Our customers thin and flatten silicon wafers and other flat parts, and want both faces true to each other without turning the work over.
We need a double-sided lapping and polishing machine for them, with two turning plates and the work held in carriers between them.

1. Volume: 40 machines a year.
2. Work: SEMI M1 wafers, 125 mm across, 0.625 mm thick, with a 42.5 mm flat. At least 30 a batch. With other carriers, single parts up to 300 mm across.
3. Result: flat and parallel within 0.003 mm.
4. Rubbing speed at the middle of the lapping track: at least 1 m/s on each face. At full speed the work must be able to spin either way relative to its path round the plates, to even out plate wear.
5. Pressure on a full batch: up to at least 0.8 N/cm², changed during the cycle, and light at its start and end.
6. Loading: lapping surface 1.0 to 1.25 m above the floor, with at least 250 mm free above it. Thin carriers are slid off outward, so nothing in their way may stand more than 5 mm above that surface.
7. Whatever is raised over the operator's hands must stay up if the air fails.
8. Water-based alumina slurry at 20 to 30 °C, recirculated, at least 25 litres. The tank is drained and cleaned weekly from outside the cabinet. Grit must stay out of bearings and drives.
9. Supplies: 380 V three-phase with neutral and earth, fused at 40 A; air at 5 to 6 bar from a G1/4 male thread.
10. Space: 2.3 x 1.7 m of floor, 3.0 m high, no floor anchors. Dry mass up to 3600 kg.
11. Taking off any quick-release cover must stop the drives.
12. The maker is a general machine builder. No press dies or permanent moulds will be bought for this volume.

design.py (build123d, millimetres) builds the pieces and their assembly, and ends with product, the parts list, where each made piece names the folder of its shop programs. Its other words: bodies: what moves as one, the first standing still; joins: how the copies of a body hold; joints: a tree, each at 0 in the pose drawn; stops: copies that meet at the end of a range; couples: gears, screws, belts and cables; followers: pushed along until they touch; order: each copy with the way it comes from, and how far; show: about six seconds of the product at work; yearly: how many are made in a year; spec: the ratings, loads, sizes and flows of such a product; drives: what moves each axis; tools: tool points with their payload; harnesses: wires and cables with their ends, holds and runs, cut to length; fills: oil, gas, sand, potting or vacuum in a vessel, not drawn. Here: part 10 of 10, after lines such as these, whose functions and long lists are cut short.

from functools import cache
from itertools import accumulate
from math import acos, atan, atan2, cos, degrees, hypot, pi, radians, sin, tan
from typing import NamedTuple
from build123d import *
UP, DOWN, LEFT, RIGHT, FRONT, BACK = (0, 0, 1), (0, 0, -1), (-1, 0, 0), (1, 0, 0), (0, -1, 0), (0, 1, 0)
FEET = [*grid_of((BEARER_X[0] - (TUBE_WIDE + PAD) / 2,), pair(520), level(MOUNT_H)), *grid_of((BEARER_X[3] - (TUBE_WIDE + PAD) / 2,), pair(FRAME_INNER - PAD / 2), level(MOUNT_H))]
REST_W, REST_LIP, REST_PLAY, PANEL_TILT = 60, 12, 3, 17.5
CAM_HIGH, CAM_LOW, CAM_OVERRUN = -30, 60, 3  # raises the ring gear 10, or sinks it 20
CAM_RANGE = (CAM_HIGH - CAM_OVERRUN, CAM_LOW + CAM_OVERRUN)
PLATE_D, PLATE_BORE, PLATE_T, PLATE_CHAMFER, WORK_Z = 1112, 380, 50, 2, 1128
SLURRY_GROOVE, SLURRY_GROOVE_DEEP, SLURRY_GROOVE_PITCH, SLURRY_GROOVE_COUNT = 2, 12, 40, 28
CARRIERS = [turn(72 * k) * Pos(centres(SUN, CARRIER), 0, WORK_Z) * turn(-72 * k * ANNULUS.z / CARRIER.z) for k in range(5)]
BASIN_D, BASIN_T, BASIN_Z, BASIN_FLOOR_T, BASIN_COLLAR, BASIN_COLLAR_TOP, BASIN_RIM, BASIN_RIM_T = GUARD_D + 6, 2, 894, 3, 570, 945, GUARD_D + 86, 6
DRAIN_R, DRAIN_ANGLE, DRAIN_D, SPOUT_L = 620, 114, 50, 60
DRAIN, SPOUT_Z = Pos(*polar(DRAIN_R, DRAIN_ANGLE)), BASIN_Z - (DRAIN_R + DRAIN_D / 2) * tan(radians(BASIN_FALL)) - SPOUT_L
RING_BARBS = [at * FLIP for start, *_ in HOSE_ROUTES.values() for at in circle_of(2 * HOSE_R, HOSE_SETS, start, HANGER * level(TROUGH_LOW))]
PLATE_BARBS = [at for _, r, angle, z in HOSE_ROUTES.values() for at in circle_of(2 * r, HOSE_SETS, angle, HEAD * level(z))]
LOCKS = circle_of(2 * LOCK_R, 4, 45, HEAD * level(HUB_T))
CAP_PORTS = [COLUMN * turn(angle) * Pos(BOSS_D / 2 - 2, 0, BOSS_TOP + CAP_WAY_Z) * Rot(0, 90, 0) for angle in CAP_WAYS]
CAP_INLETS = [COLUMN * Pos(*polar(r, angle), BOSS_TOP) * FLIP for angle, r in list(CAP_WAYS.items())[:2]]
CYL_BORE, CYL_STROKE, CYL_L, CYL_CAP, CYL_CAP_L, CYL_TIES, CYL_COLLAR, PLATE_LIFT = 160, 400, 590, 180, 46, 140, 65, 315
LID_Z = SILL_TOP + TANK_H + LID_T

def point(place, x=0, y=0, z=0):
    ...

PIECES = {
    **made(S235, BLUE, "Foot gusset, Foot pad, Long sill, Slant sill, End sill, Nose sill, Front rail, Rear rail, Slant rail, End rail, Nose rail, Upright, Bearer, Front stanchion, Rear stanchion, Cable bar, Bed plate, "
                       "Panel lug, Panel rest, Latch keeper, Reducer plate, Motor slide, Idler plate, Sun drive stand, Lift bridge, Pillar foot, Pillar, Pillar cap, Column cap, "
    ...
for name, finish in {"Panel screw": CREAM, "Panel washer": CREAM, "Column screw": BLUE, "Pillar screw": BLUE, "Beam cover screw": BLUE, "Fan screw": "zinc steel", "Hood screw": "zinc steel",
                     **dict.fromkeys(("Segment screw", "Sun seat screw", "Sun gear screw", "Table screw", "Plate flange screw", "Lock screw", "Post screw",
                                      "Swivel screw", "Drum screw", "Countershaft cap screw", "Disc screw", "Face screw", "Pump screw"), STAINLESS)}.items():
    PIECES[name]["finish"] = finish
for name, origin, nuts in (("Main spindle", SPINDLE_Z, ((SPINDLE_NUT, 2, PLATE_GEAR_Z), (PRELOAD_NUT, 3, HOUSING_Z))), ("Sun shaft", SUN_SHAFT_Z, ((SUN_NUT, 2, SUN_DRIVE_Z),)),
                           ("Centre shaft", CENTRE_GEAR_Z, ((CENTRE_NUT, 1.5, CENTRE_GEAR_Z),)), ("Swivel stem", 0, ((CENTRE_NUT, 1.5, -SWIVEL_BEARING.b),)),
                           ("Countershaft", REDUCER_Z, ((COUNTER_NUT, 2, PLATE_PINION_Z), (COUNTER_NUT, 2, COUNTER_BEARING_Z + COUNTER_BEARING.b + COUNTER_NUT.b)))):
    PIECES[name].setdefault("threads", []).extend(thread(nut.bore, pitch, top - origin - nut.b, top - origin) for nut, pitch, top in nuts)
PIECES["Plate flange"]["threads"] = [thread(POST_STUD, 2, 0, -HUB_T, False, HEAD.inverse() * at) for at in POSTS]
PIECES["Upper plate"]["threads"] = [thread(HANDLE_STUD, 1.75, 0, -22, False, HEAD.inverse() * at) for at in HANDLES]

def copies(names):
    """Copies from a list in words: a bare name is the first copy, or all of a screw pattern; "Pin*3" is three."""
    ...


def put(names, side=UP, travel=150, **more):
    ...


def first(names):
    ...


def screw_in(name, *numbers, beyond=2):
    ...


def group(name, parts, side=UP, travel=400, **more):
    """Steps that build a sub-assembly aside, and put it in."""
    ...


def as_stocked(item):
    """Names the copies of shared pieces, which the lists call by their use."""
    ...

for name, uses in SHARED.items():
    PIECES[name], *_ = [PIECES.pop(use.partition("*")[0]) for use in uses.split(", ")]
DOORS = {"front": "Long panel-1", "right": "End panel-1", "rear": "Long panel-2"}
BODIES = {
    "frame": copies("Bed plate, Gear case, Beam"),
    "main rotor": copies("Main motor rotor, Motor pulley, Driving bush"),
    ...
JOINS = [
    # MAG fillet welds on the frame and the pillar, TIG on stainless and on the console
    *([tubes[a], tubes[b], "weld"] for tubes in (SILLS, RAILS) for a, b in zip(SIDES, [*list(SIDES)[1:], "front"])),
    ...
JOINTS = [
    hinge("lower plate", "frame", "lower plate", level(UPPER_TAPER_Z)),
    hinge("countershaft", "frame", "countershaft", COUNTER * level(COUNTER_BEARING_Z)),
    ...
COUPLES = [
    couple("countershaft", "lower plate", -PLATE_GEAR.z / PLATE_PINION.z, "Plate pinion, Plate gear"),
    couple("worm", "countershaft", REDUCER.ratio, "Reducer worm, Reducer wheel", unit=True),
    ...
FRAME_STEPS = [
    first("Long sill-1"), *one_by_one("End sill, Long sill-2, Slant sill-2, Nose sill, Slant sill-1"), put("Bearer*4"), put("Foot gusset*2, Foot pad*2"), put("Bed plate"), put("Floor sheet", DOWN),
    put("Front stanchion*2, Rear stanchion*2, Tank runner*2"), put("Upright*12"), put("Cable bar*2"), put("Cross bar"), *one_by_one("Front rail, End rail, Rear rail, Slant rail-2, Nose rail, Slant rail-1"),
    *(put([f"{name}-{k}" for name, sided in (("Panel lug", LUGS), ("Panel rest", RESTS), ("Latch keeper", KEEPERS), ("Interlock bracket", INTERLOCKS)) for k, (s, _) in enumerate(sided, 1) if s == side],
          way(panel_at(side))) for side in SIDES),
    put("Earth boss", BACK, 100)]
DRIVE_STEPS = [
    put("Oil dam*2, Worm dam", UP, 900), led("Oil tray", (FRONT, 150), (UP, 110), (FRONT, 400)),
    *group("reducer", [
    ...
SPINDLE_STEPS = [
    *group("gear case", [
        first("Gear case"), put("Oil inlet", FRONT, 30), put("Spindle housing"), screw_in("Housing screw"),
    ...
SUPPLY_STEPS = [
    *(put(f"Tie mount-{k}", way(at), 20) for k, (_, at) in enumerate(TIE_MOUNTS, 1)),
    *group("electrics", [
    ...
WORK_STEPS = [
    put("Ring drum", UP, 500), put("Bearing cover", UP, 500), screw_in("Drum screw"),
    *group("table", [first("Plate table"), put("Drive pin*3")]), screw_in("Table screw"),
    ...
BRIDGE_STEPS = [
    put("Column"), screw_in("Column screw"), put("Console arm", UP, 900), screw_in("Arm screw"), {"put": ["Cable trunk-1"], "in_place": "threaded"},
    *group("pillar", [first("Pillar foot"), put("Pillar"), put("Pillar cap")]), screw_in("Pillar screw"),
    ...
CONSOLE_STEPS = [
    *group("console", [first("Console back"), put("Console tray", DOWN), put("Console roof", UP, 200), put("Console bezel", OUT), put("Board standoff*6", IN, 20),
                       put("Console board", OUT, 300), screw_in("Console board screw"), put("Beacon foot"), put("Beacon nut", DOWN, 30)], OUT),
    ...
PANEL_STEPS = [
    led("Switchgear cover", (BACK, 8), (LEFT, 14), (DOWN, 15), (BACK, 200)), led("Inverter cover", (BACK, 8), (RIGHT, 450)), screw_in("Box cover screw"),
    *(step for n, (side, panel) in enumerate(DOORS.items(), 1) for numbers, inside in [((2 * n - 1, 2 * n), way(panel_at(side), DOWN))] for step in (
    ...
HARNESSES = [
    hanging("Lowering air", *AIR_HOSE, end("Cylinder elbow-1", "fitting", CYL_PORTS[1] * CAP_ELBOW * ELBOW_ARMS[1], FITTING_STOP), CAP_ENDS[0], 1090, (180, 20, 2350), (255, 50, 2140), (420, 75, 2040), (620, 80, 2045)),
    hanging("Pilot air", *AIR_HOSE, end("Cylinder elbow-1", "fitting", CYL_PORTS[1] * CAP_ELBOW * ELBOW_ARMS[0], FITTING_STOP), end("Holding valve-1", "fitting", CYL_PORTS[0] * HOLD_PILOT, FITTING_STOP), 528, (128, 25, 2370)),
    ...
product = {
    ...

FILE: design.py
    "pieces": PIECES,
    "bodies": as_stocked(BODIES),
    "joins": as_stocked(JOINS),
    "joints": JOINTS,
    "couples": COUPLES,
    "followers": [{"joint": "ring lift", "between": copies("Cam roller, Lift cam"), "toward": -1}],
    "stops": [{"joint": "plate lift", "at": PLATE_LIFT, "between": copies("Cylinder rod, Cylinder body")},
              *({"joint": "lift cam", "at": angle, "between": copies("Lift cam, Cam stop pin")} for angle in CAM_RANGE),
              *({"joint": f"lock arm {k}", "at": angle, "between": [f"Lock arm-{k}", f"Lock bracket-{k}"]} for k in range(1, len(LOCKS) + 1) for angle in (0, 180)),
              *({"joint": f"{side} panel", "at": PANEL_TILT, "between": [panel, f"Panel rest-{2 * k + 1}"]} for k, (side, panel) in enumerate(DOORS.items()))],
    "drives": [{"joint": "lower plate", "by": copies("Main motor case, Main motor rotor"), "rated": 1650, "peak": 1900, "speed": 300, "brake": False},
               {"joint": "sun", "by": copies("Sun motor case, Sun motor rotor"), "rated": 340, "peak": 510, "speed": 193, "brake": False},
               {"joint": "lift cam", "by": copies("Lift motor case, Lift motor rotor"), "rated": 110, "peak": 200, "speed": 28, "brake": True},
               {"joint": "plate lift", "by": copies("Cylinder body, Cylinder rod"), "rated": 9400, "peak": 11300, "speed": 60, "brake": False}],
    "tools": [{"on": "Lower plate-1", "at": point(CARRIERS[0]), "payload_kg": 25}],  # one carrier's share of the heaviest batch
    "harnesses": as_stocked(HARNESSES),
    "fills": [{"in": "Tank trough-1", "of": "water", "litres": 28}],
    "order": as_stocked([*(first(f"Mount pad-{k}, Mount wedge-{k}") for k in range(1, 2)), *(put(f"Mount pad-{k}, Mount wedge-{k}") for k in range(2, len(FEET) + 1)), *group("frame", FRAME_STEPS), screw_in("Mount screw"),
                         *DRIVE_STEPS, *SPINDLE_STEPS, *SUPPLY_STEPS, *WORK_STEPS, *BRIDGE_STEPS, *CONSOLE_STEPS, *PANEL_STEPS]),
    "show": [{"move": {"plate lift": 300, "lift cam": CAM_LOW}, "seconds": 1.5}, {"move": {"plate lift": 0, "lift cam": 0}, "seconds": 1.5},
             {"move": {"lower plate": 360}, "seconds": 3, "steady": True}],
    "spec": {"size": [2080, 1545, 2675], "grams": 3000000, "volts": 380, "watts": 13500, "rpm": 50, "bar": 6, "wafer": 125,
             "wetted": copies("Lower plate, Upper plate, Carrier, Sun gear, Ring segment, Ring drum, Slurry ring, Splash guard, Basin floor, Tank trough"),
             "meets": ["water", "alumina slurry"], "range_c": [20, 30],
             "loads": [{"joint": "lower plate", "newton_metres": 1650}, {"joint": "sun", "newton_metres": 340}, {"on": "Cylinder flange-1", "newtons": 11300, "way": list(DOWN)}],
             "flows": [{"of": "water", "bar": 0, "in": point(RING_BARBS[0]), "out": point(PLATE_BARBS[0], z=SLURRY_GROOVE_DEEP - PLATE_T), "bore": 4},
                       {"of": "water", "bar": 0, "in": point(DRAIN, z=SPOUT_Z + SPOUT_L - BASIN_FLOOR_T), "out": point(DRAIN, z=LID_Z), "bore": 40},
                       *({"of": "air", "bar": 6, "in": point(inlet), "out": point(port), "bore": 5} for inlet, port in zip(CAP_INLETS, CAP_PORTS))],
             "mates": [["Carrier-1", "wafer pocket 125", point(CARRIERS[0]), list(UP)]]},
}
